Our process tools use two aqueous chemicals at a time, bought in 208 L drums. We need a bulk chemical delivery system, housed in ventilated cabinets, that feeds both from their drums to the tools.

1. Volume: 20 systems a year. Safety and purity come first; it may be a premium product.
2. Liquids: KOH, HCl, HF or H2O2 in water, 20 to 30 °C, density up to 1.5. No bare metal may touch them. They leave filtered to 0.2 micron.
3. Drums: 585 mm across, 895 mm high, 2 inch NPS bungs, up to 350 kg full. They arrive on a lift trolley that reaches 600 mm. One person must load a drum with a push of 150 N at most.
4. Each chemical: 18 L/min at 2.5 bar at peak, 3 L/min on average. Supply may not stop for a 20 minute drum change, nor because one device that moves the liquid fails.
5. It must be impossible to draw from the wrong drum.
6. Each cabinet must hold a 229 L spill (a full drum plus a tenth). One litre leaked, an open door or lost exhaust must stop the liquid there, even without air or power.
7. Installed space: 3.6 m long, 1.5 m deep, 3.0 m high. Everything enters by an airlock 2.0 m long, 1.5 m wide and 2.8 m high, in loads of 600 kg at most.
8. Site services: air at 5.5 bar and nitrogen at 30 mbar, 3/8 inch tube; pure water at 3 bar, 1/2 inch flare; 120 V AC; a 6 inch exhaust duct for each cabinet, at 250 Pa of draught. Each cabinet must change its air once a minute with its door shut.
9. Outlets: 3/4 inch flare inside 1 inch pipe, upward; spill drain 2 inch NPT, at the back.
10. The maker is a plastics fabricator with a machine shop. There is no budget for moulds.

# The design

**What the brief turns into**

The loads are a 350 kg drum, which I size as 400 kg, a 229 L spill, and liquid lines that can reach the full 5.5 bar of the air supply. HF rules out glass, and purity rules out bare metal, so the liquid meets PTFE, PFA, PP, the drum's HDPE and FFKM rubber.

**Keeping the tools fed**

1. *A drum bay and a day-tank bay for each chemical.* Switching between two drums takes the same floor, but a drum that runs dry then sends gas towards the tools. Here the gas separates in the tank. Between its refill and empty sensors, the tank with the smaller reserve holds 348 mm x 0.253 m² = 88 L, or 29 minutes at 3 L/min.

2. *Pumps, not gas pressure.* At 2.5 bar the lid of a 585 mm drum would carry 0.25 x 268,800 mm² = 67 kN. Air-driven bellows pumps need no motor in the fumes, and they stall against a shut valve; that the plastic pieces bear 5.5 bar for years has still to be shown.
   - The bellows' mean diameter is 74 mm, so the area is 43 cm². A 16 mm stroke moves 69 mL.
   - At 80 mm/s that is 20.6 L/min.
   - Air at 5.5 bar gives 2,360 N; liquid at 2.8 bar needs 1,200 N.
   - The tank bay has two pumps, duty and standby. The drum bay has one.

3. *Pumps above the vessels.* Beside a drum, a 776 mm wide interior leaves 191 mm. The pump is 186 mm long, so nothing would remain for pipes and hands. Above, it stands on a shelf with 8 mm kerbs round its openings. The shelf drains by a hose to the leak sensors.

**Catching a whole drum**

4. *The sump sets the deck's height.* A drum standing on the sump floor would take 0.269 m² of the 0.757 m², so the walls would have to be 469 mm deep and every drum lifted over them. I put the vessel above the liquid. The sill is at 482 mm, 332 mm above the floor, and the deck at 495 mm. After rails, rollers and back stop are taken off, about 231 L remain. The rails have large windows because solid ones would cost 5.6 L.

5. *Rollers.* Sliding a drum at a friction of 0.3 takes 1,030 N. On 60 mm PVC rollers with 20 mm journals in PTFE it takes about 3,434 N x 0.1 x 20/60 = 114 N. Six rollers lie under the drum's base. If only two carry 400 kg, a journal sees 1,050 N at 9 mm: 12 MPa, against about 50 for PVC.

6. *Stainless frame under the floor.* A loaded bay weighs about 620 kg. Each 50 x 25 x 2 tube, taken as simply supported over 820 mm, sees about 145 MPa with the vessel 25 mm off centre. Type 304 yields at about 210.

**Making a mistake harmless**

7. *A keyed drum head.* Labels and colours can be ignored. Three pegs on the head must enter three holes in the drum's insert, at angles that differ between the two chemicals. On the wrong drum the pegs hold the head 15 mm high. The ring nut is then 3 mm short of its thread, and the head's poppet, which opens only in the last 6 mm, stays shut.

8. *Valves that shut by spring.* A stalled pump lifts the diaphragm with 0.55 x 551 mm² = 303 N; the spring holds it with 346 N. An open door, a leak or lost draught cuts the air to the pumps and chemical valves by two channels and a safety relay; one draught sensor serves both channels. If it sticks, lost exhaust goes unseen, so each channel needs its own. A drum bay's trip leaves its tank bay running, so drums can be changed during supply. A tank bay's trip also stops its filling.

9. *Leak sensing.* The floor falls about 1 in 100 to a gutter and a well with two sensors, one for each channel. About half a litre trips them, because the drain pipe fills first.

10. *Exhaust.* Sixteen 16 mm holes at the door's foot pass about 146 m³/h at 250 Pa (3,217 mm² x 0.62 x 20.4 m/s). More enters round the regulator knobs, which pass through the door. One change a minute of 1.7 m³ is 102 m³/h. The air sweeps up past the vessel and through slots in the shelf to the roof.

**Getting it through the airlock**

11. *Two pairs.* A single 3.2 m frame does not fit the airlock, and at about 880 kg it is too heavy. Two bays on one frame measure 1,600 x 1,214 x 2,492 mm before doors, towers and roof boxes are fitted. The pairs are bolted together on site.

12. *Transfer over the roof.* The tube from drum bay to tank bay runs inside 2 inch pipe, so a leak there runs back into the cabinets.

**How each family is made at 20 a year**

- Cabinet: PP sheet, 12 mm for walls and roof, 20 for the shelf and 25 for the floor, routed and welded. Floor, shelf and valve panel sit 2.5 mm deep in 3 mm trenches, which locate and carry them. A moulded shell would need a tool that 80 cabinets a year don't justify.
- Door and window: clear PVC, routed.
- Plastic pieces of the pumps, valves, dampers and heads, and the outlet covers: turned and milled from PTFE, PFA, PP, PVDF and PEEK bar, slab or pipe. One valve body serves 14 air valves and 10 hand valves.
- Day tank: PP sheet, rolled hot and welded.
- Liquid lines: PFA tube, bent hot, with flared ends.
- Bought: drums, flare fittings, check valves, filter cartridges, sensors, regulators, solenoid manifolds, hinges, sump valves, roof boxes and signal towers.

**Order of assembly**

1. Weld the frame and fit its feet.
2. Weld floor, back and side walls, then the rails, back stop, shelf, panel and ducts. Lay in the rollers; weld the front and roof.
3. Fit the pneumatic box. Mount valves, damper, filter and pumps through door and window openings, then the tubes.
4. Bolt two bays to each frame and fit the sump valves.
5. On site, bolt the pairs together. Add towers and roof boxes, with most of the hoses and cables, then the bridges and outlet covers.
6. Load the vessels, couple the heads, run the remaining hoses and cables, close the pneumatic boxes, hang the doors and fit the windows.
7. Test with pure water and trip every interlock.

**Check against the brief**

1. Volume: met without moulds. Cost: not costed.
2. Liquids: met by material, except that H2O2 slowly oxidises PP: the buyer's concentration and a soak test must show whether PFA has to replace it. Missed in the drum head: its spring is PFA-coated steel, so a damaged coating would expose metal. A plastic spring must replace it, of a material and wire size still to be found. Tested for creep, it must still hold the 18 mm poppet shut against the pump's full suction, 0.1 x 254 mm² = 25 N. The cartridge is rated 0.2 micron.
3. Drum: deck at 495 mm, met. Push about 114 N, to be tested. The vessel stands 25 mm right of centre, so a drum passes the drain valve by 32 mm but clears the right jamb by only 3.5 mm, so the deck needs side guides. If the trolley stands out of level, the first roller can carry a whole 350 kg drum. A journal of 16 mm would then reach about 41 MPa, too near 50; at 20 mm it sees 41 x (16/20)³ = 21 MPa. Creep and the sharp shoulder aren't in that sum: the shoulder needs a radius, and the sum redoing.
4. Flow of 18 L/min at 2.5 bar: 20.6 L/min by calculation, to be tested. That is five strokes a second, so bellows life needs a test too. Suction isn't in the sum: lifting a density of 1.5 by 1.5 m takes 22 of about 100 kPa, and the losses in the 12 mm seats must be added; the bores may have to grow. Drum change: met at 3 L/min, 29 minutes; at peak it is 5, so the buyer must say how long peaks last. Failed device: met for the delivery pumps until one is replaced, missed for the transfer pump, which has no standby; the tank then lasts 29 minutes. The drum bay needs a second pump too, with a flush valve of its own and tubes that pass those of the rinse gun: that layout has still to be worked out.
5. Wrong drum: missed. The key needs a chemical supplier who fits the coded insert at filling, and an insert moved by hand to a wrong drum would defeat it. So the insert must lock into the drum at filling and break if removed, at the cost of an insert a drum. That lock has still to be designed, and agreed with the supplier.
6. Spill: met with about 231 L, a margin of 2 L that depends on a level row. A brim-full day tank holds 213 L, which fits with 8% over. Leak trip at about 0.5 L on the floor, to be tested. The pump shelf is level, so a litre 4 mm deep can stand on 0.25 m² of it and miss the drain: it needs a fall. Lost exhaust: missed, as one stuck draught sensor hides it from both channels; the interlock board and its gland have to be laid out for a second. Spring closing: met by calculation for the delivery lines, missed for the suction lines: the nitrogen inlet has no shut-off valve, and its 30 mbar can push liquid out of a leak just above a full vessel. The pure-water inlet has none either, so both must be stopped at the site's own. Each inlet needs a valve that a trip shuts by spring. The water inlet feeds both bays of a pair, so a leak in either must shut it, but an open door must leave the rinse gun its water even when rinsing wets the leak sensors. The circuit that does both has still to be worked out.
7. Space: met, about 3.21 x 1.28 x 2.71 m. Airlock: met. Load: about 440 kg a pair, an estimate to be weighed.
8. Services: met. Air change: 146 m³/h by calculation, to be tested.
9. Outlets: drain met, 2 inch NPT at the back. The flare isn't inside the pipe as asked, which the buyer has yet to accept. The supply tube runs inside 1 inch pipe, which can't take the union's 33 mm nuts, so the flare union stands above it in a PP cover. The cover slides up the site's own 1 inch pipe to bare the union, and seals on both pipes with O-rings. The site's pipe must end about 100 mm above the roof. A leak at the union runs back into the cabinet.
10. Maker: met for the plastic and machined pieces. The welded steel frame, valve springs and interlock boards may have to be ordered to drawing.

Other trade-offs: about 4.5 L stay in a drum below the dip tube. Opening a tank bay, to change a filter or a failed pump, stops that chemical. For a pump the brief forbids it: the buyer must allow a planned stop, or each pump needs its own enclosure. Stainless screws and valve springs stand in the fume space and need inspection. Corrosion could keep a valve open or burst a pump, so valve springs and tie bolts have a fluoropolymer coating.

The model that follows doesn't yet have the second draught sensor, the plastic spring, the second transfer pump, the insert's lock, the inlet valves, the deck's guides, the journals' radius or the shelf's fall. All of them hold up its release, the plastic spring too, since a damaged coating can't be seen inside the welded head.

design.py (build123d, millimetres) builds the pieces and their assembly, and ends with product, the parts list, where each made piece names the folder of its shop programs. Its other words: bodies: what moves as one, the first standing still; joins: how the copies of a body hold; joints: a tree, each at 0 in the pose drawn; stops: copies that meet at the end of a range; followers: pushed along until they touch; springs: their two ends; order: each copy with the way it comes from, and how far; show: about six seconds of the product at work; carries: the load of its use; yearly: how many are made in a year; spec: the ratings, loads, sizes and flows of such a product; drives: what moves each axis; tools: tool points with their payload; harnesses: wires and cables with their ends, holds and runs, cut to length. Part 1 of 6:

FILE: design.py
"""Four-bay bulk chemical delivery unit: two pairs of a drum bay and a day-tank bay."""
import math
from collections import defaultdict

from build123d import *


# In a bay, x counts from its middle, y from the front face and z from the floor.

# Metric screws: coarse pitch, clearance hole, and the size and depth of each blind thread
COARSE, CLEAR = {4: 0.7, 5: 0.8, 6: 1, 8: 1.25, 10: 1.5, 12: 1.75, 14: 2}, {4: 4.5, 5: 5.5, 6: 6.6, 8: 9, 10: 11}
FLOOR_TAP, SWITCH_TAP, HANDLE_TAP, COVER_TAP = (10, 17.5), (4, 8), (6, 13), (4, 12)
PUMP_TAP, FILTER_TAP, MOUNTING_TAP = (8, 20), (8, 22), (5, 15)

# Cabinet
BAY_W, BAY_D, SKIRT_Z, ROOF_Z = 800, 1000, 100, 2400
BAYS = ("drum", "tank", "drum", "tank")
SHEET = 12
IN_X, IN_Y, CEILING_Z = BAY_W / 2 - SHEET, BAY_D - SHEET, ROOF_Z - SHEET
OPENING_W, OPENING_R = 642, 8
SILL_Z, LINTEL_Z = 482, 1925
HATCH_Z = (2039, 2321)
SHELF_Z = 1975
SOFFIT_Z = SHELF_Z - SHEET
SERVICE_Y, SERVICE_D = 910, 14
SERVICE_Z = (2304, 2266, 2228, 2190, 1855, 1817, 1779)
PARTY_BOLTS, WALL_BOLT_L, WASHER_D, WASHER_T = ((850, 620), (560, 2340)), 40, 24, 2
DUCT, DUCT_WALL, DUCT_Z, DUCT_END_Y, UPDUCT_Y = 40, 3, 1458, 460, 400
DUCT_X, DUCT_IN = -IN_X + DUCT / 2, DUCT / 2 - DUCT_WALL
DUCT_ENTRY_Y, SENSOR_LEAD_Y, LEAD_HOLE = 130, 50, 20
CONDUIT, CONDUIT_WALL, CONDUIT_R, CONDUIT_Z, CONDUIT_ENTRY_Z, CONDUIT_ENTRY_D = 25, 2, 4, (570, 2290), 840, 16  # for the sensors' cables
CONDUIT_AT = (IN_X - CONDUIT / 2, SHEET + CONDUIT / 2)
EXHAUST_AT, EXHAUST_D, EXHAUST_BORE, EXHAUST_H = (-200, 870), 160, 152, 60  # 6 inch duct
GAS_INLETS = ((-365, 1880), (-285, 1880))  # air and nitrogen
GAS_THREAD, GAS_PITCH, GAS_REACH, BULKHEAD_THREAD, BULKHEAD_PITCH, BULKHEAD_IN = 20, 1.5, 22, 27, 2, 44
SHELF_SLOT_X, SHELF_SLOT_L, SHELF_SLOT_Y = (-230, 0, 230), 180, (840, 890)  # the exhaust draws through them
KERB_H, KERB_WALL = 8, 4  # stand round every opening of the shelf
SHELF_DRAIN, SHELF_DRAIN_D, RUNNEL_W, RUNNEL_Y, RUNNEL_DEPTH = (122, 955), 7, 14, 60, (1, 5)  # a runnel falls along the shelf to its drain hose

# Base frame and sump
FRAME_W, FRAME_H, FRAME_WALL, FRAME_X, CROSS_W = 50, 25, 2, 361, 30  # one frame carries the two bays of a pair
FOOT_X, FOOT_Y, FOOT_D, FOOT_PAD_H, FOOT_L, FOOT_THREAD, LOCK_NUT_H = 348, 75, 50, 12, 120, 12, 10.8
CROSS_Y, FLOOR_BOLT_X, ANCHOR_X = (FOOT_Y, BAY_D - FOOT_Y), 290, 220  # the site's seismic brackets screw to the anchor holes
FLOOR_Z, FLOOR_T = SKIRT_Z + FRAME_H, 25
PIPE_D, PIPE_BORE, PIPE_PITCH = 60.3, 52.5, 2.209  # 2 inch pipe, NPT
DRAIN_Y, DRAIN_Z, DRAIN_BORE, DRAIN_THREAD_L, NIPPLE_END_Z, DRAIN_GRIP, DRAIN_REACH = 860, 50, 49, 24, 90, 17, 300
GUTTER_Y, GUTTER_HALF, GUTTER_R, GUTTER_DEPTH, WELL_HALF, WELL_DEPTH = (DRAIN_Y - 40, DRAIN_Y + 40), 355, 9, (9, 12), 60, 14
FALL_HALF, FALLS = GUTTER_HALF - 10, ((20, GUTTER_Y[0], 8), (980, GUTTER_Y[1], 1))  # from, to and drop: the floor falls 1 in 100 to the gutter
LEAK_X, LEAK_TIP_Z, LEAK_BRACKET_Z = 45, FLOOR_Z + FLOOR_T - WELL_DEPTH + 2, 205  # a sensor for each stop channel stands in the well
DOWNPIPES = {"shelf": (*SHELF_DRAIN, SHELF_DRAIN_D), "overflow": (195, SHELF_DRAIN[1], 19.05)}  # place and size of the holes for hoses in the sensors' bracket
LEAK_SENSOR_D, LEAK_SENSOR_L, SENSOR_PITCH = 12, 100, 1

# Roller deck
DECK_Z, ROLLER_D, ROLLER_L, JOURNAL_D, JOURNAL_L = 495, 60, 724, 20, 17
ROLLER_Y = [96 + 85 * i for i in range(8)]
ROLLER_Z, RAIL_T, RAIL_START, RAIL_END = DECK_Z - ROLLER_D / 2, 25, 50, 836
BEARING_Y, BEARING_Z = (ROLLER_Y[0] - 22, ROLLER_Y[-1] + 22), ROLLER_Z - 18  # the journals run in a strip of PTFE
BACK_STOP_Z = (400, 540)

# Door and window
PANE_W, PANE_R, GASKET_T, GASKET_GAP = 684, 32, 4, 3
GASKET_LAND, RELIEF_W, RELIEF_DEPTH = 7, 14, 1  # the door's gasket is squeezed on this land only
DOOR_Z, DOOR_T = (459, 1947), 10
WINDOW_Z, WINDOW_T = (2018, 2343), 6
DOOR_FACE = -GASKET_GAP - DOOR_T
WINDOW_SCREWS = [(124 * i, z) for i in range(-2, 3) for z in (2029, 2332)] + [(x, z) for x in (-331, 331) for z in (2105, 2256)]
VENT_Z, VENT_D, VENT_PITCH, VENT_COUNT = 528, 16, 36.5, 16
STRIP_L, DOOR_STRIP_Z, WINDOW_STRIP_Z = 610, 554, 2072
STRIP_SECTION = [(0, 0), (34, 0), (34, -6), (6, -6)]
HINGE_X, HINGE_LIFT, HINGE_H, LEAF_W, KNUCKLE_R, DOOR_SWING = -338, 6.5, 46, 38, 5.5, 120
HINGE_Y = DOOR_FACE - HINGE_LIFT
HINGE_Z = [583 + 310 * i for i in range(5)]
LEAF_SCREW_X, LEAF_SCREW_Z = 25, 12
LATCH_X, LATCH_Z, LATCH_STEM = 303, (655, 1757), 12
LATCH_NECK, LATCH_FLAT_L, LATCH_FLAT, SET_SCREW = 5, 12, LATCH_STEM / 2 - 1, 4
PAWL_HALF, PAWL_REACH, PAWL_T = 11, 36, 10
PAWL_RAMP_X, PAWL_RAMP, PAWL_TOE = 16, ((3, 0), (PAWL_HALF, 1.6)), ((23, 0), (PAWL_REACH, 2))
HUB_D, HUB_L, LATCH_TURN, STOP_R, STOP_SLOT, STOP_DEPTH = 30, SHEET + GASKET_GAP - 0.1, 90, 11.5, 6, 4  # a peg on the pawl's hub runs in a slot of the door
HANDLE_X, HANDLE_Z, HANDLE_L, HANDLE_D, HANDLE_OUT, HANDLE_R = 233, 1204, 236, 16, 45, 24
INTERLOCK_Z, INTERLOCK_HOLES, MAGNET_X, SWITCH_X = 736, 68, 305, 334
INTERLOCK_W, INTERLOCK_L, INTERLOCK_T, INTERLOCK_SEAT = 25, 88, 13, 9.5
MAGNET_SPACER, MAGNET_SEAT = SHEET + GASKET_GAP, 22  # the magnet faces its switch across 4 mm

# Tubes and flare fittings: tube, its bore, bend radius, nut across, nut long, socket depth, reach of a connector
TUBES = {"3/4": (19.05, 15.9, 38, 33, 30, 26, 44), "1/2": (12.7, 9.55, 26, 24, 27, 22, 31), "3/8": (9.53, 6.35, 20, 20, 25, 20, 29)}
PORT_D, PORT_PITCH, PORT_L, PORT_DEPTH, PORT_BORE = 20.96, 1.814, 10, 13, 14  # G1/2, sealed on the face
ARM, UNION_ARM, STEM_L = 42, 36, 54  # of half-inch tees and elbows; of straight unions; of the swivel stem on a valve
NON_RETURN_L = 24  # what a check valve adds to a connector

# Pump room
AIR_BAR, PUMP_FORCE, VALVE_FORCE = 5.5, 2360, 670  # newtons from that air on a bellows' mean diameter of 74, and under a valve's piston
PORT_RISE = 23
LINE_Z = SHELF_Z + PORT_RISE
PUMP_X, PUMP_Y, PUMP_R, PUMP_FLAT, PUMP_HALF, RISER_T = 292, 310, 105, 100, 90, 20
PROBE_SEATS, PROBE_D, PROBE_DEPTH = [(x, -PUMP_FLAT, -50) for x in (-16, 16)], 8, 22  # blind until leak probes are ordered
ELBOW_H, ELBOW_REACH = 20, 26  # of the air inlet
SUCTION_X, SUCTION_Y, SUCTION_DROP_X, SUCTION_DROP = 88, 150, -35, 62
CELL_KINK_Z, CELL_TILT, CELL_IN, CELL_OUT, CELL_SOCKET, CELL_D, CELL_SENSOR_L = 1923, 30, 47, 32, 14, 36, 72  # the sensor that reports a dry suction line
EMPTY_Y, EMPTY_RISE_X, EMPTY_LOOP_W, EMPTY_LOOP_Z = 215, {"drum": -25, "tank": 45}, 70, 2058  # its lead comes up through the shelf in a loop
EMPTY_HOLE = (-230, EMPTY_Y)  # and drops into the pneumatic box
VALVE_Y, VALVE_Z = 680, 2148
VALVE_X = {"drum": (-75, 56), "tank": (-195, -75, 56)}
OUTLET_VALVE = (-325, 2232)
PANEL_Y, PANEL_Z = 703, (2095, 2278)
WATER_Z, WATER_INLET_X, WATER_TEE_Y, GUN_TEE_X = SERVICE_Z[0], 200, 820, -20
DRAIN_TEE_X, RETURN_DROP_X, FILL_TEE_Z, UNION_Z = 96, -45, 1885, 2302
LOOP_AT, LOOP_W, LOOP_L, LOOP_ARM = (-320, 735, 1585), 56, 126, 59  # back-pressure regulator of the tank bay's return
LOOP_PAD_W, LOOP_PAD_Z, LOOP_PAD_T = 88, (-110, 0), IN_X + LOOP_AT[0] - LOOP_W / 2
LOOP_FOOT_T, LOOP_SCREW, LOOP_LEG, LOOP_JOG_Z = 8, (36, -50), 95, (1750, 1810)
LOOP_SCREWS = [(s * LOOP_SCREW[0], LOOP_SCREW[1]) for s in (-1, 1)]
OVERHEAD_Z, UNDER_Z, CHASE_Y = 2350, 1945, 930  # runs under the roof, under the shelf and down the back
DAMPER_AT, FILTER_AT, FILTER_Z = (320, 605), (320, 420), 1883
OUTLET_AT, SLEEVE_D, SLEEVE_BORE, SLEEVE_H = (-60, 790), 33.4, 24.3, 20  # 1 inch containment pipe, NPT
COVER_D, COVER_BORE, COVER_H, COVER_SEAL_Z, LEAK_GAP = 50, 42, 125, (10, 112), 3  # encloses the outlet's union; a leak runs back through the gap under it
DRAIN_VALVE, DRAIN_RETURN_Z = (-327, 325, 645), 576
BRACKET_Z, BRACKET_HALF = DRAIN_VALVE[2] - PORT_RISE - SHEET, 27
BRIDGE_X, BRIDGE_SPAN, BRIDGE_Z, BRIDGE_R, SOCKET_D, SOCKET_L = 220, 320, 2617, 115, 68, 35

# Rinse gun on the right wall
GUN_AT, GUN_GRIP, GUN_EYE_Z, GUN_EYE_R, GUN_EYE_WIRE = (358, 120, 1700), 100, 31, 10.5, 5
HOOK_Z, HOOK_ROOT = GUN_AT[2] + GUN_EYE_Z + math.sqrt(GUN_EYE_R**2 - (SHEET / 2) ** 2) - 0.05, 40
GUN_HOSE_Y, GUN_HOSE_Z, GUN_HOSE_L, GUN_LOOP_Z, GUN_SLACK = 338, 1890, {"drum": 1270, "tank": 915}, 1150, 1200

# Trenches in the walls that locate and carry what is welded to them
HOUSING_DEPTH, HOUSING_PLAY, FLOOR_PLAY, HOUSING_R, HOUSED = 3, 0.6, 1, 5, 2.5  # the play takes sheet at its thickest
HOUSED_X, HOUSED_Y = IN_X + HOUSED, (SHEET - HOUSED, IN_Y + HOUSED)
HOUSED_Z = {"sump floor": (FLOOR_Z - FLOOR_PLAY, FLOOR_Z + FLOOR_T), "pump shelf": (SOFFIT_Z, SHELF_Z + HOUSING_PLAY)}
CROSS_HOUSINGS = {held: (*[s * (IN_X + HOUSING_DEPTH + HOUSING_R) for s in (-1, 1)], *z) for held, z in HOUSED_Z.items()}
SIDE_HOUSINGS = {held: (0, BAY_D, *z) for held, z in HOUSED_Z.items()} | {"valve panel": (PANEL_Y - HOUSING_PLAY, PANEL_Y + SHEET, PANEL_Z[0] - HOUSING_R, ROOF_Z)}
RIGHT_HOUSINGS = SIDE_HOUSINGS | {"gun hook": (GUN_AT[1] - SHEET / 2 - HOUSING_PLAY, GUN_AT[1] + SHEET / 2, HOOK_Z - HOOK_ROOT - HOUSING_R, HOOK_Z + HOUSING_R)}
LEFT_HOUSINGS = SIDE_HOUSINGS | {"drain valve bracket": (*[DRAIN_VALVE[1] + s * (BRACKET_HALF + HOUSING_R) for s in (-1, 1)], BRACKET_Z, BRACKET_Z + SHEET + HOUSING_PLAY)}

# Inside of the pump
CORE_HALF, STROKE, SHAFT_D, SHAFT_SEAL_X, BOSS_D, STUD_D, STUD_L, AIR_FIT = 24, 16, 16, 14, 24, 14, 26, 0.04
BELLOWS_D, BELLOWS_BORE, BELLOWS_L, BOSS_END, FLANGE_D, FLANGE_T, CROWN_T = 85, 63, 45, STROKE / 2, 96, 3, 10
FOLD, FOLDS, FOLD_WALL, BEAD_BORE, BEAD_H, FLANGE_SQUEEZE = 4.4, 8, 1.2, 88, 4, 0.04
CHAMBER_D, CHAMBER_END, GALLERY_Z, PORT_Y = 88, CORE_HALF + BELLOWS_L + STROKE / 2 + 1, 77, 48
CHAMBER_CORNER, END_BOSS, CHECK_REAMED = 2, 3, 36  # the end wall is 15 thick
CHECK_X, CHECK_BORE, SEAT_BORE, BALL_D, UPPER_SEAT_Z, LOWER_SEAT_Z, PLUG_Z = 50, 22, 12, 16, 50, -66, 88
PLUG_THREAD, PLUG_PITCH, PLUG_L, PLUG_NOSE, SPOT_FACE, PIN_SPANNER = 27, 1.5, 12, 4, 30, 7
LIP_D, LIP_BORE, LIP_L, PLUG_PIN_D = CHECK_BORE + 0.08, 19, 6, 8  # the plugs' lips are tight in reamed bores, and pressure spreads them further
TIE_R, TIE_SINK_D, TIE_SINK, PUMP_FOOT_X = 60, 14, 8, 72
SPOOL_Z, SPOOL_D, SPOOL_PISTON_D, SPOOL_HALF, SPOOL_WAIST, SPOOL_TRAVEL = 24, 14, 20, 45, 18, 10
SPOOL_PISTON_L, SPOOL_END, SPOOL_BORE_END, SPOOL_FEEDS, HOLD_BORE = 7, SPOOL_HALF + 11, 17, (-SPOOL_WAIST, 16), 4
HOLD_FEED, HOLD_VENT, HOLD_CROSS = (0.6, 22), (1.5, 37), (2, SPOOL_END - 2)  # size and place of the spool's holes that lead to its piston
TRIP_GROOVE, TRIP_X, PILOT_D = (9, 4), 3, 2.5  # middle and width of the shaft's grooves; the supply and vent ways lie beside the pilot way
AIR_FACE_Y, AIR_D, AIR_PITCH, AIR_L, EXHAUST_SLANT, MUFFLER_REACH = 98, 13.16, 1.337, 8, 30, 104  # G1/4
RING_D, RING_BORE, RING_T, RING_PLAY = 140, 100, 22, 0.4
AIR_TAP, SUPPLY_D, AIR_WAY_D, BLEED_D, PISTON_VENT_L, SPOOL_BORE = 10, 8, 5, 2, 80, 6
PORT_SPOT, MUFFLER_SPOT, GALLERY_SEAL_D, SEAL_DEPTH, SEAL_GROOVE = 35, 22, 21, 2, 2.65  # O-rings: 2.5 cord on faces, 2 cord on shafts
STUD_TAP, SPANNER_HOLE, SEAT_FLOOR, SEAT_CROSS_D, BALL_WAY_D, BALL_WAY_X = STUD_L + 3, (4, 5), 4, 10, 9, (CHECK_X - 6, CHECK_X + 6)

# Inside of the valves, from the axis of the ports
BODY_W, BODY_BASE, BODY_SHOULDER, BODY_TOP, BODY_SCREW = 54, -PORT_RISE, 15, 27, 20
BONNET_D, BONNET_THREAD, BONNET_PITCH, CAVITY_D, CAVITY_Z, SEAT_D, SEAT_Z, RIM_Z, LIFT = 53, 48, 1.5, 36, 18, 17, 24, 28, 3
TONGUE_D, TONGUE_H, TONGUE_PLAY, WEIR_R, WEIR_ANGLE, WEIR_W, WEIR_Z, LEAK_VENT_Z = (39, 43), 2, 0.1, (SEAT_D + CAVITY_D) / 4, 30, 8, 2, RIM_Z + 2.5
CYLINDER_BORE, CYLINDER_TOP, VALVE_STEM, STEM_SEAL_Z, PISTON_Z, SPRING_TOP = 42, 78, 14, 42, (52, 60), 87
SPRING_D, SPRING_WIRE, SPRING_FREE, PISTON_FOOT_D = 26, 3.5, 36, 13  # 346 N on the seat; a stalled pump lifts the diaphragm with 303
PILOT_PORT_Z, COLLET_D, COLLET_BORE, COLLET_L, SLIT, CAP_Z, INDICATOR_D, INDICATOR_SEAT = 49, 10, 6.2, 8, 1.5, (88, 95), 6, 10
SPINDLE_D, SPINDLE_PITCH, SQUARE, WHEEL_Z, GUIDE_D, GUIDE_TOP, BONNET_TOP = 20, 2, 10, (78, 100), 25, 46, 72
WHEEL_SEAT, WHEEL_SEAT_L, WEB_T, WEB_FOLD, THREAD_MOUTH = 16, 8, 0.5, (25, 28), 0.7
VALVE_WAYS, PILOT_THREAD, INDICATOR_BORE, BEAD_TOP = {-1: BODY_W / 2 + 2, 1: BODY_W / 2 - 10}, 5, INDICATOR_D + 0.4, RIM_Z + 5

# Damper and filter, from the axis of the ports
DAMPER_D, DAMPER_FLAT, DAMPER_THREAD, DAMPER_BORE, DAMPER_RIM, DAMPER_SHEET, DAMPER_SCREW = 110, 52, 100, 84, 40, 1.5, 27
DAMPER_PITCH, DAMPER_SKIRT, DAMPER_FLOOR, DAMPER_THROAT, DOME_Z = 2, 25, 24, 18, (DAMPER_RIM + 0.8 * DAMPER_SHEET, 90, 102)
FILTER_W, FILTER_TOP, FILTER_RIM, FILTER_SCREWS, FILTER_OUTLETS = 110, SOFFIT_Z - FILTER_Z, -30, ((-43, 25), (43, 25)), (-18, 20)
BOWL_THREAD, BOWL_PITCH, BOWL_BORE, BOWL_L, BOWL_DEPTH, BOWL_SKIRT, BOWL_SEAL = 100, 3, 84, 290, 273, 20, (86.4, 93)
BOWL_HEX, BOWL_HEX_L, BOWL_SEAM, BOWL_VEE, LOCK_GROOVE_D, LOCK_GROOVE_Z = 36, 14, 10 - BOWL_DEPTH, 7, 86, (-16, -10)
SPIGOT_D, SPIGOT_DEPTH, CARTRIDGE_L, FILTER_FEED_Y = 44.5, 40, 262, 35  # 10 inch cartridge with a 222 spigot
DAMPER_SPOT, DAMPER_KERB, FILTER_INLET_L, FILTER_FEED_D = 36, (38, 50), 25, 12

# Vessels and heads
VESSEL_X, VESSEL_Y, VESSEL_H, DRUM_R, TANK_R, TANK_WALL = 25, 475, 895, 292.5, 290, 6
FOOT_R = {"drum": 287.2, "tank": TANK_R}
LID_Z, BUNG_Z, BUNG_R, BUNG_D, NECK_D = 865, 885, 205, 59.6, 74  # 2 inch NPS bungs
BUNG_SEAL, BUNG_SEAL_W, NECK_SPIGOT = (56.6, 60.6), 3.6, 68  # the O-ring lies in the thread's relief and seals in the mouth of the bung
OVERFLOW_AT, OVERFLOW_THREAD, OVERFLOW_Z, OVERFLOW_REACH = (170, 170), 26.44, 55, 49  # G3/4
BAR_ANGLE, BAR_W, BAR_T, STRAP_W, STRAP_T, STRAP_Z, BAND_Z = 222, 56, 20, 46, 2, (252, 597), (78, 792)
BAND_R, BUCKLE_ANGLE, KNOB_D, KNOB_L, KNOB_NECK = TANK_R + STRAP_T, {2: -47, 4: -24}, 32, 16, 10
BAND_SLIT, EAR_L, BUCKLE_HALF, BUCKLE_OUT, BUCKLE_T, BUCKLE_BOW, THUMB_L = 6, 26, 21, 34, 25, 3, 45
BUCKLE_SCREW = Vector(BAND_R + KNOB_D / 2, 0, BUCKLE_T / 2)
SENSOR_D, SENSOR_L, SOCKET_THREAD, SOCKET_THREAD_L, PLUG_OUT, PLUG_DROP = 18, 46, 12, 8, 16, 26  # M18 sensors with M12 plugs
SENSOR_Z = (72, 208, 556, 787)
SENSORS_FITTED = {2: (0, 2, 3), 4: (1, 2, 3)}
SIGHT_Z = (120, 160, 512, 598, 742)
HEAD_D, NOSE_D, HEAD_SPLIT, HEAD_TOP, VENT_PORT_Z, HEAD_LIFT, NUT_Z = 45, 28, 55, 78, 44, 42, (6, 28)
VENT_THREAD, VENT_THREAD_PITCH, VENT_FACE, VENT_SPOT, VENT_DEPTH = 9.73, 0.907, -21, 14, 5.5  # G1/8
NUT_THREAD, NUT_PITCH, INSERT_TOP, INSERT_BASE, VENT_R = 60, 2, 18, -26, 17.5
KEY_CODES = ((0, 100, 230), (0, 70, 200))  # angles of the pegs, for the chemical of each pair
NIPPLE_D, NIPPLE_Z, WELL_Z, POPPET_STEM, POPPET_LIFT, POPPET_TOP, RETAINER_Z = 15.6, 4, (-22, 2), 8, 6, 12, 52
HEAD_BORE, POPPET_D, POPPET_FLUTE_R, VENT_BORE, KEY_R, DIP_SOCKET, CUP_BORE, CUP_VENT_Z = 24, 18, 14.2, 4, 18.5, 19.1, 48, -4
COLLAR_D, COLLAR_TOP, CAP_STEP_D, CAP_STEP_Z = 54, INSERT_TOP + 7, 38, HEAD_SPLIT - 2
KEY_D, KEY_BORE, KEY_Z, KEY_HOLE_D, PEG_D, PEG_L = 43, 27.2, WELL_Z[1] + 1, 6, 5, 16
BUNG_THREAD_L, INSERT_FLANGE, DIP_TOP, NIPPLE_SLOT, CUP_D, CUP_VENT_D = 18, 4.5, INSERT_BASE - 2, 8, 53, 5
NOSE_BORE, HEAD_SHOULDER, NOSE_SEAL_Z, HEAD_SEAL_Z, CAP_BORE, CAP_BORE_Z, VENT_CONNECTOR_L = 16, 7, -14, 11.5, 22, HEAD_SPLIT + 7, 38
POPPET_WAYS, POPPET_FLUTE_D, RETAINER_HOLE_D, RETAINER_HOLE_R = 6, 10, 5, 8
COIL_R, COIL_TAIL, COIL_Y, COIL_X, COIL_Z = 92, 35, 262, (8, -35), (1805, 1745, 1665, 1597)  # left side of each turn

# Pneumatic box
BOX_X, BOX_Z, BOX_BACK, BOX_T, COVER_T, COVER_END, COVER_SPLIT = -206, 1595, 280, 10, 6, 305, 1760
COVER_SCREWS = {"lower": ((17, 1640), (275, 1715)), "upper": ((17, 1900), (275, 1805))}
BOX_SCREWS = ((-247, 50), (-357, 150))
REGULATOR_X, REGULATOR_Z, REGULATOR_NECK, GAUGE_D = -296, (1643, 1738), 28, 22
PILOT_AT, PILOT_W, PILOT_H, PILOT_T, PILOT_HOLES, STATIONS, STATION = (-335, 1740), 80, 160, 30, 120, 8, 16
FEED_HOLE, FEED_PORTS, REGULATOR_PORT, REGULATOR_HALF, REGULATOR_L = (-290, 1900), ((-10, -72), (20, 72)), 40, 22, 62  # pump air and pilot air
SILENCER_AT, HOSE_HOLES = (-312, 250), ((-330, 85), (-305, 100), (-290, 125))

# Roof box and signal tower
CASE_W, CASE_Y, CASE_H, CASE_LID_H, CASE_WALL = 322, 272, 66, 34, 3
CASE_POSTS = [(x, y) for x in (-153, 0, 153) for y in (-153, 153)]
RAIL_Y, RAIL_L, RAIL_H, RAIL_SCREW_X, GLAND_AT = (-75, 75), 270, 7.5, 125, (110, 0)
GLAND_THREAD, GLAND_PITCH, GLAND_H, GLAND_INSERT = 32, 1.5, 28, 10
GLAND_LANES = {"J5": (-6, -2.5, 5.6), "J6": (-5.5, 4, 4.5), "J7": (0, 7, 4), "J9": (5.5, 4.5, 4), "J8": (7, -1.5, 4.5), "draught": (1.5, -6.5, 4)}  # place and size of each hole
BOARD_L, BOARD_W, BOARD_T, BOARD_Z, BOARD_PLAY, HOLDER_SCREW_X, DRAUGHT_SENSOR = 160, 72, 1.6, 14, 0.2, 87, (38, -8, 3.5)
CASE_PAD_Z, END_CLAMP_W, BREATHER_AT, BREATHER_L = CASE_WALL + 1.5, 9, (DRAUGHT_SENSOR[0], CASE_W / 2, 50), 12
ISOLATOR_AT, ISOLATOR_W, ISOLATOR_H, ISOLATOR_T, ISOLATOR_GLAND, ISOLATOR_LUG_T = (348, 1170), 80, 120, 70, 22, 9.5
ISOLATOR_LUGS = [(-25, s * (ISOLATOR_H / 2 + 8)) for s in (-1, 1)]
HEADERS = {"J1": (-61, -27), "J3": (-24, -27), "J4": (2, -27), "J2": (32, -27), "J5": (62, -27), "J6": (62, -10), "J7": (54, 7), "J8": (62, 24), "J9": (68, 7)}  # on the board
INLET_Y, INLET_Z, INLET_H, INLET_FLANGE, HOOD_H, INLET_SCREW = -55, 31, 28, 4, 62, (41.5, 16)
TOWER_X, TOWER_Y, TOWER_D, POLE_D, TOWER_FOOT_T, TOWER_SCREW = 336, -85, 50, 20, 8, (24, -17)
TOWER_LEVELS = (16, 120, 138, 186, 238, 290, 305)  # above the roof: pole, base, green, amber, red, cap, top
POLE_THREAD_L, CABLE_WAY_SLANT = 12, 13
LENS_RIBS, CASE_RIB_X = 24, (-146, 0, 146)
CLIPS, CLIP_Z, SUPPLY_CABLE_D = ((320, 480), (345, 630)), 12, 11  # hold the supply cable on the last roof
POLE_Z, POLE_L = TOWER_LEVELS[0] - POLE_THREAD_L, TOWER_LEVELS[1] - TOWER_LEVELS[0] + 2 * POLE_THREAD_L

X, Y, Z = Vector(1, 0, 0), Vector(0, 1, 0), Vector(0, 0, 1)
ORIGIN = Vector(0, 0, 0)
ON_BASE = (Align.CENTER, Align.CENTER, Align.MIN)
SIDES = (-1, 1)


# Features


def block(x0, x1, y0, y1, z0, z1, mode=Mode.ADD):
    with Locations(((x0 + x1) / 2, (y0 + y1) / 2, (z0 + z1) / 2)):
        Box(abs(x1 - x0), abs(y1 - y0), abs(z1 - z0), mode=mode)


def rod(d, starts, way, length, mode=Mode.ADD):
    with Locations(*[Plane(start, z_dir=way) for start in (starts if isinstance(starts, list) else [starts])]):
        Cylinder(d / 2, length, align=ON_BASE, mode=mode)


def drill(d, starts, way, depth):
    rod(d, starts, way, depth, Mode.SUBTRACT)


def core_size(d, pitch):
    """The stock drill for a tapped hole."""
    return round(d - pitch, 1) if d - pitch < 13 else round(2 * (d - pitch)) / 2


def tap(d, pitch, starts, way, depth):
    """A blind thread, with two pitches of core hole under it."""
    drill(core_size(d, pitch), starts, way, depth + 2 * pitch)
    drill(d, starts, way, depth)


def screw_holes(starts, way, d, depth):
    tap(d, COARSE[d], starts, way, depth)


def through(d, spots, thickness):
    drill(d, [(u, v, 0) for u, v in spots], Z, thickness)


def outline(points, plane=Plane.XY):
    """A polygon; a third number chamfers that corner."""
    corners = []
    for before, (u, v, *edge), after in zip(points[-1:] + points[:-1], points, points[1:] + points[:1]):
        here = Vector(u, v)
        corners += [here + (Vector(*other[:2]) - here).normalized() * edge[0] for other in (before, after)] if any(edge) else [here]
    with BuildSketch(plane) as sketch:
        Polygon(*corners, align=None)
    return sketch.sketch


def turned(*points, axis=Axis.Z, mode=Mode.ADD):
    """Revolves a half section of (radius, place along the axis)."""
    across = Y if axis == Axis.X else X
    revolve(outline(points, Plane(ORIGIN, x_dir=across, z_dir=across.cross(axis.direction))), axis, mode=mode)


def ring(inner_d, outer_d, start, end, axis=Axis.Z, mode=Mode.ADD):
    turned((inner_d / 2, start), (outer_d / 2, start), (outer_d / 2, end), (inner_d / 2, end), axis=axis, mode=mode)


def groove(inner_d, outer_d, middle, width, axis=Axis.Z):
    ring(inner_d, outer_d, middle - width / 2, middle + width / 2, axis, Mode.SUBTRACT)


def plate(u0, u1, v0, v1, thickness, radius=0, plane=Plane.XY, mode=Mode.ADD):
    with BuildSketch(plane) as sketch, Locations(((u0 + u1) / 2, (v0 + v1) / 2)):
        RectangleRounded(u1 - u0, v1 - v0, radius) if radius else Rectangle(u1 - u0, v1 - v0)
    extrude(sketch.sketch, thickness, mode=mode)


def window(u0, u1, v0, v1, thickness, radius, plane=Plane.XY):
    plate(u0, u1, v0, v1, thickness, radius, plane, Mode.SUBTRACT)


def flats(across, start, way, length, count=6, mode=Mode.ADD):
    with BuildSketch(Plane(start, z_dir=way)) as sketch:
        RegularPolygon(across / 2, count, major_radius=False)
    extrude(sketch.sketch, length, mode=mode)


def flutes(d, radius, count, z0, z1):
    with Locations((0, 0, z0)), PolarLocations(radius, count):
        Cylinder(d / 2, z1 - z0, align=ON_BASE, mode=Mode.SUBTRACT)


def polar(radius, angle):
    return radius * math.cos(math.radians(angle)), radius * math.sin(math.radians(angle))


def circled(radius, count, z):
    return [(*polar(radius, 360 * i / count), z) for i in range(count)]


def make_sleeve(inner_d, outer_d, length, edge=0):
    """A plain tube, ring or disc standing on z = 0."""
    with BuildPart() as part:
        turned((inner_d / 2, 0), (outer_d / 2, 0, edge), (outer_d / 2, length, edge), (inner_d / 2, length))
    return part.part


# Standard parts


def shank(d, length):
    turned((0, 0), (d / 2, 0), (d / 2, 0.5 - length), (d / 2 - 0.5, -length), (0, -length))


def make_pan_screw(d, length):
    head, high = {4: (8, 3.1), 5: (9.5, 3.7), 6: (12, 4.6)}[d]
    with BuildPart() as part:
        shank(d, length)
        turned((0, 0), (head / 2, 0), (head / 2, 0.45 * high), (0.3 * head, high), (0, high))
        with Locations((0, 0, high)):
            Box(0.9 * d, 0.2 * d, high, mode=Mode.SUBTRACT)
            Box(0.2 * d, 0.9 * d, high, mode=Mode.SUBTRACT)
    return part.part


def make_cap_screw(d, length):
    head, key = {4: (7, 3), 5: (8.5, 4), 8: (13, 6)}[d]
    with BuildPart() as part:
        shank(d, length)
        turned((0, 0), (head / 2, 0), (head / 2, 0.9 * d), (head / 2 - 0.1 * d, d), (0, d))
        flats(key, (0, 0, d), -Z, 0.55 * d, mode=Mode.SUBTRACT)
    return part.part


def make_countersunk_screw(length):
    with BuildPart() as part:
        shank(5, length)
        turned((0, 0), (5.6, 0), (2.5, -3.1), (0, -3.1))
        flats(3, ORIGIN, -Z, 2.2, mode=Mode.SUBTRACT)
    return part.part


def make_floor_bolt():
    with BuildPart() as part:
        shank(10, 40)
        flats(16, ORIGIN, Z, 6.4)
    return part.part


def make_wall_bolt():
    with BuildPart() as part:
        shank(8, WALL_BOLT_L - WASHER_T)
        rod(WASHER_D, ORIGIN, Z, WASHER_T)
        flats(13, Z * WASHER_T, Z, 5.3)
    return part.part


def make_wall_nut():
    with BuildPart() as part:
        rod(WASHER_D, ORIGIN, Z, WASHER_T)
        flats(13, Z * WASHER_T, Z, 6.8)
        drill(8, ORIGIN, Z, WASHER_T + 6.8)
    return part.part


def make_set_screw():
    with BuildPart() as part:
        shank(SET_SCREW, 6)
        flats(2, ORIGIN, -Z, 2, mode=Mode.SUBTRACT)
    return part.part


def make_o_ring(bore, cord):
    with BuildPart() as part:
        Torus((bore + cord) / 2, cord / 2)
    return part.part


def make_check_ball():
    with BuildPart() as part:
        Sphere(BALL_D / 2)
    return part.part


# Base frame


def along_cross(x):
    """Both places at that distance from the middle of each bay of a pair."""
    return [(bay * BAY_W / 2 + s * x, 0) for bay in SIDES for s in SIDES]


def make_frame_side():
    length = CROSS_Y[1] - CROSS_Y[0] - CROSS_W
    with BuildPart() as part:
        plate(-FRAME_W / 2, FRAME_W / 2, 0, FRAME_H, length, 2 * FRAME_WALL, Plane.YZ.offset(-length / 2))
        window(FRAME_WALL - FRAME_W / 2, FRAME_W / 2 - FRAME_WALL, FRAME_WALL, FRAME_H - FRAME_WALL, length, FRAME_WALL, Plane.YZ.offset(-length / 2))
    return part.part


def make_frame_cross():
    half = BAY_W / 2 + FRAME_X + FRAME_W / 2
    with BuildPart() as part:
        plate(-half, half, -CROSS_W / 2, CROSS_W / 2, FRAME_H)
        through(CLEAR[10], along_cross(FLOOR_BOLT_X), FRAME_H)
        through(FOOT_THREAD, along_cross(FOOT_X) + along_cross(ANCHOR_X), FRAME_H)
    return part.part


def make_levelling_foot():
    with BuildPart() as part:
        turned((0, 0), (FOOT_D / 2, 0), (FOOT_D / 2, 5), (FOOT_THREAD, FOOT_PAD_H), (0, FOOT_PAD_H))
        flats(17, Z * FOOT_PAD_H, Z, 8)
        rod(FOOT_THREAD, ORIGIN, Z, FOOT_L)
        flats(18, Z * SKIRT_Z, -Z, LOCK_NUT_H)  # its lock nut
    return part.part


# Welded shell


def make_sump_floor():
    with BuildPart() as gutter:
        plate(-GUTTER_HALF, GUTTER_HALF, *GUTTER_Y, FLOOR_T, GUTTER_R)
        bed = [(s * x, FLOOR_T - depth) for s in SIDES for x, depth in ((WELL_HALF, GUTTER_DEPTH[1]), (GUTTER_HALF, GUTTER_DEPTH[0]), (GUTTER_HALF, 0))[::s]]
        extrude(outline(bed, Plane.XZ), BAY_D, both=True, mode=Mode.INTERSECT)
    with BuildPart() as part:
        plate(-HOUSED_X, HOUSED_X, *HOUSED_Y, FLOOR_T)
        for start, end, drop in FALLS:
            extrude(outline([(start, FLOOR_T), (end, FLOOR_T - drop), (end, FLOOR_T)], Plane.YZ), FALL_HALF, both=True, mode=Mode.SUBTRACT)
        add(gutter.part, mode=Mode.SUBTRACT)
        window(-WELL_HALF, WELL_HALF, *GUTTER_Y, WELL_DEPTH, GUTTER_R, Plane.XY.offset(FLOOR_T - WELL_DEPTH))
        through(PIPE_D + 0.2, [(0, DRAIN_Y)], FLOOR_T)
        screw_holes([(*at, 0) for at in FLOOR_BOLTS], Z, *FLOOR_TAP)
    return part.part


FLOOR_BOLTS = [(s * FLOOR_BOLT_X, y) for s in SIDES for y in CROSS_Y]


def make_drain_nipple():
    return make_sleeve(DRAIN_BORE, PIPE_D, FLOOR_Z + FLOOR_T - WELL_DEPTH - NIPPLE_END_Z, 1.5)


def make_sump_valve():
    """An elbow leads out under the back wall to a ball valve, which is shut; its outlet is a 2 inch NPT socket."""
    hub, ball, mouth = 73, 225, NIPPLE_END_Z + DRAIN_GRIP - DRAIN_Z
    with BuildPart() as part:
        rod(hub, -Z * hub / 2, Z, hub / 2 + mouth)
        fillet(part.edges().sort_by(Axis.Z)[0], 20)
        rod(hub - 3, ORIGIN, Y, mouth)
        rod(PIPE_D, ORIGIN, Y, ball)
        rod(hub, Y * ball, Y, DRAIN_REACH - ball)
        rod(88, Y * (ball - 45), Y, 90)
        rod(30, Y * ball, Z, 66)
        plate(-60, 60, ball - 12, ball + 12, 16, 8, Plane.XY.offset(66))  # handle
        drill(PIPE_D, Z * mouth, -Z, DRAIN_GRIP)
        drill(DRAIN_BORE, Z * mouth, -Z, mouth + DRAIN_BORE / 2)
        drill(DRAIN_BORE - 2, ORIGIN, Y, ball - 25)
        drill(DRAIN_BORE - 2, Y * (ball + 25), Y, DRAIN_REACH)
        drill(PIPE_D, Y * DRAIN_REACH, -Y, DRAIN_GRIP)
    return part.part


def trenches(housings, in_top):
    for bounds in housings.values():
        window(*bounds, HOUSING_DEPTH, HOUSING_R, Plane.XY.offset(SHEET - HOUSING_DEPTH if in_top else 0))


def make_side_wall(side, ports=(), bolts=()):
    """The right end wall has the seven service ports; a party wall has the water port, the bolts, and notches for the frame."""
    with BuildPart() as part:
        plate(SHEET, IN_Y, SKIRT_Z, CEILING_Z, SHEET)
        trenches(LEFT_HOUSINGS if side < 0 else RIGHT_HOUSINGS, side < 0)
        if ports:
            through(SERVICE_D, [(SERVICE_Y, z) for z in ports], SHEET)
        if bolts:
            through(CLEAR[8], bolts, SHEET)
            for y in CROSS_Y:
                window(y - CROSS_W / 2 - HOUSING_R - 1, y + CROSS_W / 2 + HOUSING_R + 1, 0, FLOOR_Z, SHEET, HOUSING_R + 0.5)
    return part.part


def make_blanking_plug(walls):
    tip = 2 - walls * SHEET
    with BuildPart() as part:
        turned((0, tip), (6.5, tip), (SERVICE_D / 2 + 0.045, tip + 1), (SERVICE_D / 2 + 0.045, 0), (9.5, 0), (9.5, 5), (7, 8), (0, 8))
    return part.part


def make_back_wall(kind):
    with BuildPart() as part:
        plate(-BAY_W / 2, BAY_W / 2, SKIRT_Z, ROOF_Z, SHEET)
        trenches(CROSS_HOUSINGS, True)
        through(GAS_THREAD, GAS_INLETS, SHEET)
        through(BULKHEAD_THREAD, bulkheads(kind), SHEET)
        if kind == "tank":
            screw_holes([(*at, 0) for at in ISOLATOR_SCREWS], Z, *SWITCH_TAP)
    return part.part


def bulkheads(kind):
    return [(DRAIN_VALVE[0], DRAIN_RETURN_Z)] + [(WATER_INLET_X, WATER_Z)] * (kind == "tank")


def leaf_screws(side):
    return [(HINGE_X + side * LEAF_SCREW_X, z + s * LEAF_SCREW_Z) for z in HINGE_Z for s in SIDES]


def interlock_screws(x):
    return [(x, INTERLOCK_Z + s * INTERLOCK_HOLES / 2) for s in SIDES]


TOWER_SCREWS = [(TOWER_X + s * TOWER_SCREW[0], ROOF_Z + TOWER_SCREW[1]) for s in SIDES]
HANDLE_SCREWS = [(HANDLE_X, HANDLE_Z + s * HANDLE_L / 2) for s in SIDES]
ISOLATOR_SCREWS = [(ISOLATOR_AT[0] + u, ISOLATOR_AT[1] + v) for u, v in ISOLATOR_LUGS]


def make_front_wall():
    with BuildPart() as part:
        plate(-BAY_W / 2, BAY_W / 2, SKIRT_Z, ROOF_Z, SHEET)
        window(-OPENING_W / 2, OPENING_W / 2, SILL_Z, LINTEL_Z, SHEET, OPENING_R)
        window(-OPENING_W / 2, OPENING_W / 2, *HATCH_Z, SHEET, OPENING_R)
        with BuildSketch(Plane.XY.offset(SHEET)), Locations((0, (SILL_Z + LINTEL_Z) / 2)):
            for out, mode in ((GASKET_LAND + RELIEF_W, Mode.ADD), (GASKET_LAND, Mode.SUBTRACT)):
                RectangleRounded(OPENING_W + 2 * out, LINTEL_Z - SILL_Z + 2 * out, OPENING_R + out, mode=mode)
        extrude(amount=-RELIEF_DEPTH, mode=Mode.SUBTRACT)
        trenches(CROSS_HOUSINGS, False)
        through(6, WINDOW_SCREWS, SHEET)
        through(5, leaf_screws(-1) + TOWER_SCREWS, SHEET)
        through(GLAND_LANES["J8"][2], [(TOWER_X, ROOF_Z + TOWER_SCREW[1])], SHEET)  # grips the tower's cable
        screw_holes([(x, z, 0) for x, z in interlock_screws(SWITCH_X)], Z, *SWITCH_TAP)
    return part.part


def bridge_foot(kind):
    return BRIDGE_X + (BRIDGE_SPAN - BAY_W) * (kind == "tank"), VALVE_Y


CASE_SCREWS = [(s * x, y) for x, y in zip((RAIL_SCREW_X, HOLDER_SCREW_X), RAIL_Y) for s in SIDES]


def make_roof(kind):
    with BuildPart() as part:
        plate(-BAY_W / 2, BAY_W / 2, SHEET, IN_Y, SHEET)
        through(EXHAUST_D + 0.4, [EXHAUST_AT], SHEET)
        through(SLEEVE_D, [bridge_foot(kind)], SHEET)
        screw_holes([(x, CASE_Y + y, SHEET) for x, y in CASE_SCREWS], -Z, *SWITCH_TAP)  # blind, so that no fumes reach the screws
        through(GLAND_THREAD, [(GLAND_AT[0], CASE_Y + GLAND_AT[1])], SHEET)
        if kind == "tank":
            through(SLEEVE_D + 0.2, [OUTLET_AT], SHEET)
    return part.part


def make_exhaust_collar():
    return make_sleeve(EXHAUST_BORE, EXHAUST_D, EXHAUST_H + SHEET)


def make_outlet_sleeve():
    return make_sleeve(SLEEVE_BORE, SLEEVE_D, SLEEVE_H - LEAK_GAP + SHEET)


def make_outlet_cover():
    """Sealed on the outlet sleeve and on the site's pipe; it slides up that pipe to bare the union."""
    land, low, high = SLEEVE_D / 2 + 0.1, SLEEVE_H - LEAK_GAP, COVER_H - 28
    with BuildPart() as part:
        turned((land + 3, 0), (COVER_D / 2, 0), (COVER_D / 2, COVER_H, 1), (land, COVER_H, 1), (land, high), (COVER_BORE / 2, high - 4), (COVER_BORE / 2, low + 4), (land, low), (land, 3))
        for z in COVER_SEAL_Z:
            groove(SLEEVE_D, SLEEVE_D + 3.1, z, SEAL_GROOVE)
    return part.part


def valve_screws(x, y, turned_round=False):
    return [(x + s * BODY_SCREW, y) if turned_round else (x, y + s * BODY_SCREW) for s in SIDES]


def pump_screws(side):
    return [(side * PUMP_X + s * PUMP_FOOT_X, PUMP_Y) for s in SIDES]


DAMPER_SCREWS = [(DAMPER_AT[0] + s * DAMPER_SCREW, DAMPER_AT[1] + s * DAMPER_SCREW) for s in SIDES]
GUN_DROP = {"drum": (VALVE_X["drum"][1], 790), "tank": (GUN_TEE_X, 640)}
RETURN_RISER_X = 195


def shelf_openings(kind):
    """Size and place of each round opening that has a kerb; screws with their heads on top have one too."""
    tubes = [(x, VALVE_Y) for x in (bridge_foot(kind)[0], RETURN_DROP_X, DRAIN_TEE_X, RETURN_RISER_X)] * (kind == "tank")
    return {40: [(SUCTION_DROP_X, SUCTION_Y), DAMPER_AT, (OUTLET_VALVE[0], VALVE_Y)], 24: tubes + [GUN_DROP[kind]], 14: [EMPTY_HOLE, (EMPTY_RISE_X[kind], EMPTY_Y)],
            CLEAR[8]: [(FILTER_AT[0] + u, FILTER_AT[1] + v) for u, v in FILTER_SCREWS], CLEAR[5]: list(BOX_SCREWS)}


def make_pump_shelf(kind):  # a drip tray: a leak leaves it only by the drain
    sides, high, half = SIDES if kind == "tank" else (-1,), SHEET + KERB_H, RUNNEL_W / 2
    slots = [(DUCT_X - 15, DUCT_X + DUCT_IN, UPDUCT_Y - DUCT_IN, UPDUCT_Y + DUCT_IN, 5)] + [(x - SHELF_SLOT_L / 2, x + SHELF_SLOT_L / 2, *SHELF_SLOT_Y, 20) for x in SHELF_SLOT_X]
    with BuildPart() as runnel:
        start, end = RUNNEL_Y - half, SHELF_DRAIN[1] + half
        extrude(outline([(start, SHEET), (start, SHEET - RUNNEL_DEPTH[0]), *[(y, SHEET - RUNNEL_DEPTH[1]) for y in (end - RUNNEL_W, end)], (end, SHEET)], Plane.YZ), BAY_W, both=True)
        with BuildSketch(), Locations((SHELF_DRAIN[0], (start + end) / 2)):
            SlotOverall(end - start, RUNNEL_W, rotation=90)
        extrude(amount=SHEET, mode=Mode.INTERSECT)
    with BuildPart() as part:
        plate(-HOUSED_X, HOUSED_X, *HOUSED_Y, SHEET)
        for d, spots in shelf_openings(kind).items():
            rod(max(d, 10) + 2 * KERB_WALL, [(*at, 0) for at in spots], Z, high)
            through(d, spots, high)
        for x0, x1, y0, y1, radius in slots:
            plate(x0 - KERB_WALL, x1 + KERB_WALL, y0 - KERB_WALL, y1 + KERB_WALL, high, radius + KERB_WALL)
            window(x0, x1, y0, y1, high, radius)
        add(runnel.part, mode=Mode.SUBTRACT)
        through(SHELF_DRAIN_D, [SHELF_DRAIN], SHEET)
        window(IN_X - CONDUIT, BAY_W / 2, 0, SHEET + CONDUIT, SHEET, CONDUIT_R)
        through(CLEAR[8], [at for s in sides for at in pump_screws(s)], SHEET)
        through(CLEAR[5], [at for s in sides for at in valve_screws(s * SUCTION_X, SUCTION_Y)] + DAMPER_SCREWS, SHEET)
    return part.part


def make_valve_panel():
    with BuildPart() as part:
        plate(-HOUSED_X, HOUSED_X, *PANEL_Z, SHEET)
        for x, z in [OUTLET_VALVE] + [(x, VALVE_Z) for x in VALVE_X["tank"]]:
            through(CLEAR[5], valve_screws(x, z, True), SHEET)
    return part.part


def make_roller_rail():
    foot = FLOOR_Z + FLOOR_T
    with BuildPart() as part:
        plate(RAIL_START, RAIL_END, foot, SILL_Z, RAIL_T)
        window(BEARING_Y[0] - 0.2, BEARING_Y[1] + 0.2, BEARING_Z, DECK_Z, RAIL_T, 7.5)  # seat of the bearing strip
        for y in ROLLER_Y[1::3]:
            window(y - 90, y + 95, foot + 30, ROLLER_Z - 80, RAIL_T, 30)
    return part.part


def make_bearing_strip():
    with BuildPart() as part:
        plate(*BEARING_Y, BEARING_Z, SILL_Z, RAIL_T, 8)
        with BuildSketch(), Locations(*[(y, ROLLER_Z + 20 + 0.15) for y in ROLLER_Y]):
            SlotCenterToCenter(40, JOURNAL_D + 0.3, rotation=90)
        extrude(amount=RAIL_T, mode=Mode.SUBTRACT)
    return part.part


ROLLER_END = [(ROLLER_D / 2, -3), (ROLLER_D / 2 - 3, 0), (JOURNAL_D / 2, 0), (JOURNAL_D / 2, JOURNAL_L - 1), (JOURNAL_D / 2 - 1, JOURNAL_L), (0, JOURNAL_L)]
ROLLER_OUTSIDE = [(r, s * (ROLLER_L / 2 + z)) for s in SIDES for r, z in ROLLER_END[::s]]


def make_roller():
    with BuildPart() as part:
        turned(*ROLLER_OUTSIDE)
    return part.part


def make_back_stop():  # ends the vessel's run and ties the rails together
    with BuildPart() as part:
        plate(RAIL_T - IN_X, IN_X - RAIL_T, *BACK_STOP_Z, RAIL_T)
    return part.part


def duct_section(length):
    plate(-DUCT / 2, DUCT / 2, -DUCT / 2, DUCT / 2, length)
    window(-DUCT_IN, DUCT_IN, -DUCT_IN, DUCT_IN, length, 0)


def make_wall_duct():
    with BuildPart() as part:
        duct_section(DUCT_END_Y - SHEET)
        for y, half in ((DUCT_ENTRY_Y, 45), (UPDUCT_Y, DUCT_IN)):
            window(-DUCT_IN, DUCT_IN, y - SHEET - half, y - SHEET + half, DUCT / 2, 3.5, Plane.XZ)
        drill(LEAD_HOLE, (0, DUCT / 2, SENSOR_LEAD_Y - SHEET), -Y, DUCT)  # sensor cables
    return part.part


def make_rising_duct():
    with BuildPart() as part:
        duct_section(SOFFIT_Z - DUCT_Z - DUCT / 2)
    return part.part

def make_cable_conduit():
    (low, high), half, inner = CONDUIT_Z, CONDUIT / 2, CONDUIT / 2 - CONDUIT_WALL
    with BuildPart() as part:
        plate(-half, half, -half, half, high - low, CONDUIT_R, Plane.XY.offset(low))
        window(-inner, inner, -inner, inner, high - low, CONDUIT_R - CONDUIT_WALL, Plane.XY.offset(low))
        drill(CONDUIT_ENTRY_D, (-half, 0, CONDUIT_ENTRY_Z), X, CONDUIT_WALL + 1)
    return part.part


def make_pump_riser():
    with BuildPart() as part:
        plate(-86, 86, -40, 40, RISER_T, 6)
        through(CLEAR[8], [(s * PUMP_FOOT_X, 0) for s in SIDES], RISER_T)
    return part.part


def make_valve_bracket():
    with BuildPart() as part:
        plate(-HOUSED_X - DRAIN_VALVE[0], 32, -BRACKET_HALF, BRACKET_HALF, SHEET)
        through(CLEAR[5], valve_screws(0, 0, True), SHEET)
    return part.part


def make_leak_bracket():
    with BuildPart() as part:
        plate(-LEAK_X - 25, DOWNPIPES["overflow"][0] + 25, DRAIN_Y - 20, IN_Y, SHEET)
        through(LEAK_SENSOR_D, [(s * LEAK_X, DRAIN_Y) for s in SIDES], SHEET)
        for x, y, d in DOWNPIPES.values():
            through(d, [(x, y)], SHEET)
    return part.part


def make_leak_sensor():
    with BuildPart() as part:
        turned((0, 0), (4, 4), (4, 10), (LEAK_SENSOR_D / 2, 10), (LEAK_SENSOR_D / 2, LEAK_SENSOR_L), (0, LEAK_SENSOR_L))
        flats(17, Z * LEAK_SENSOR_L, -Z, 10)
    return part.part


def make_gun_hook():
    wall, tip, lip, deep = IN_X + HOUSING_DEPTH - GUN_AT[0], -15, 4, 8
    with BuildPart() as part:
        extrude(outline([(wall, 0), (tip + 2 * lip, 0), (tip + lip, lip), (tip, lip), (tip, -deep), (wall / 2, -deep), (wall - 2 * HOUSING_DEPTH, -HOOK_ROOT), (wall, -HOOK_ROOT)]), SHEET, dir=Z)
        fillet([e for e in part.edges().filter_by(Axis.Z) if round(e.center().X, 2) in (tip + 2 * lip, wall / 2)], 4)
    return part.part


# Door and window


def make_door():
    with BuildPart() as part:
        plate(-PANE_W / 2, PANE_W / 2, *DOOR_Z, DOOR_T, PANE_R)
        through(VENT_D, [(VENT_PITCH * (i - (VENT_COUNT - 1) / 2), VENT_Z) for i in range(VENT_COUNT)], DOOR_T)
        through(52, [(REGULATOR_X + 2, z) for z in REGULATOR_Z], DOOR_T)
        through(LATCH_STEM, [(LATCH_X, z) for z in LATCH_Z], DOOR_T)
        with BuildSketch(), Locations(*[(LATCH_X, z) for z in LATCH_Z]):  # stop the latches at shut and at open
            SlotArc(Edge.make_circle(STOP_R, start_angle=-LATCH_TURN, end_angle=0), STOP_SLOT)
        extrude(amount=STOP_DEPTH, mode=Mode.SUBTRACT)
        through(CLEAR[6], HANDLE_SCREWS, DOOR_T)
        through(5, leaf_screws(1), DOOR_T)
        through(4, interlock_screws(MAGNET_X), DOOR_T)
    return part.part


def make_window_pane():
    with BuildPart() as part:
        plate(-PANE_W / 2, PANE_W / 2, *WINDOW_Z, WINDOW_T, PANE_R)
        through(CLEAR[6], WINDOW_SCREWS, WINDOW_T)
    return part.part


def make_gasket(pane_z, opening_z, screws=()):
    with BuildPart() as part:
        plate(2 - PANE_W / 2, PANE_W / 2 - 2, pane_z[0] + 2, pane_z[1] - 2, GASKET_T, PANE_R - 2)
        window(-OPENING_W / 2, OPENING_W / 2, *opening_z, GASKET_T, OPENING_R)
        if screws:
            through(CLEAR[6], screws, GASKET_T)
    return part.part


def make_drip_strip():
    """Six-millimetre strip, bevelled at 45 degrees where it is cemented to its pane."""
    with BuildPart() as part:
        extrude(outline(STRIP_SECTION, Plane.YZ), STRIP_L / 2, both=True)
    return part.part
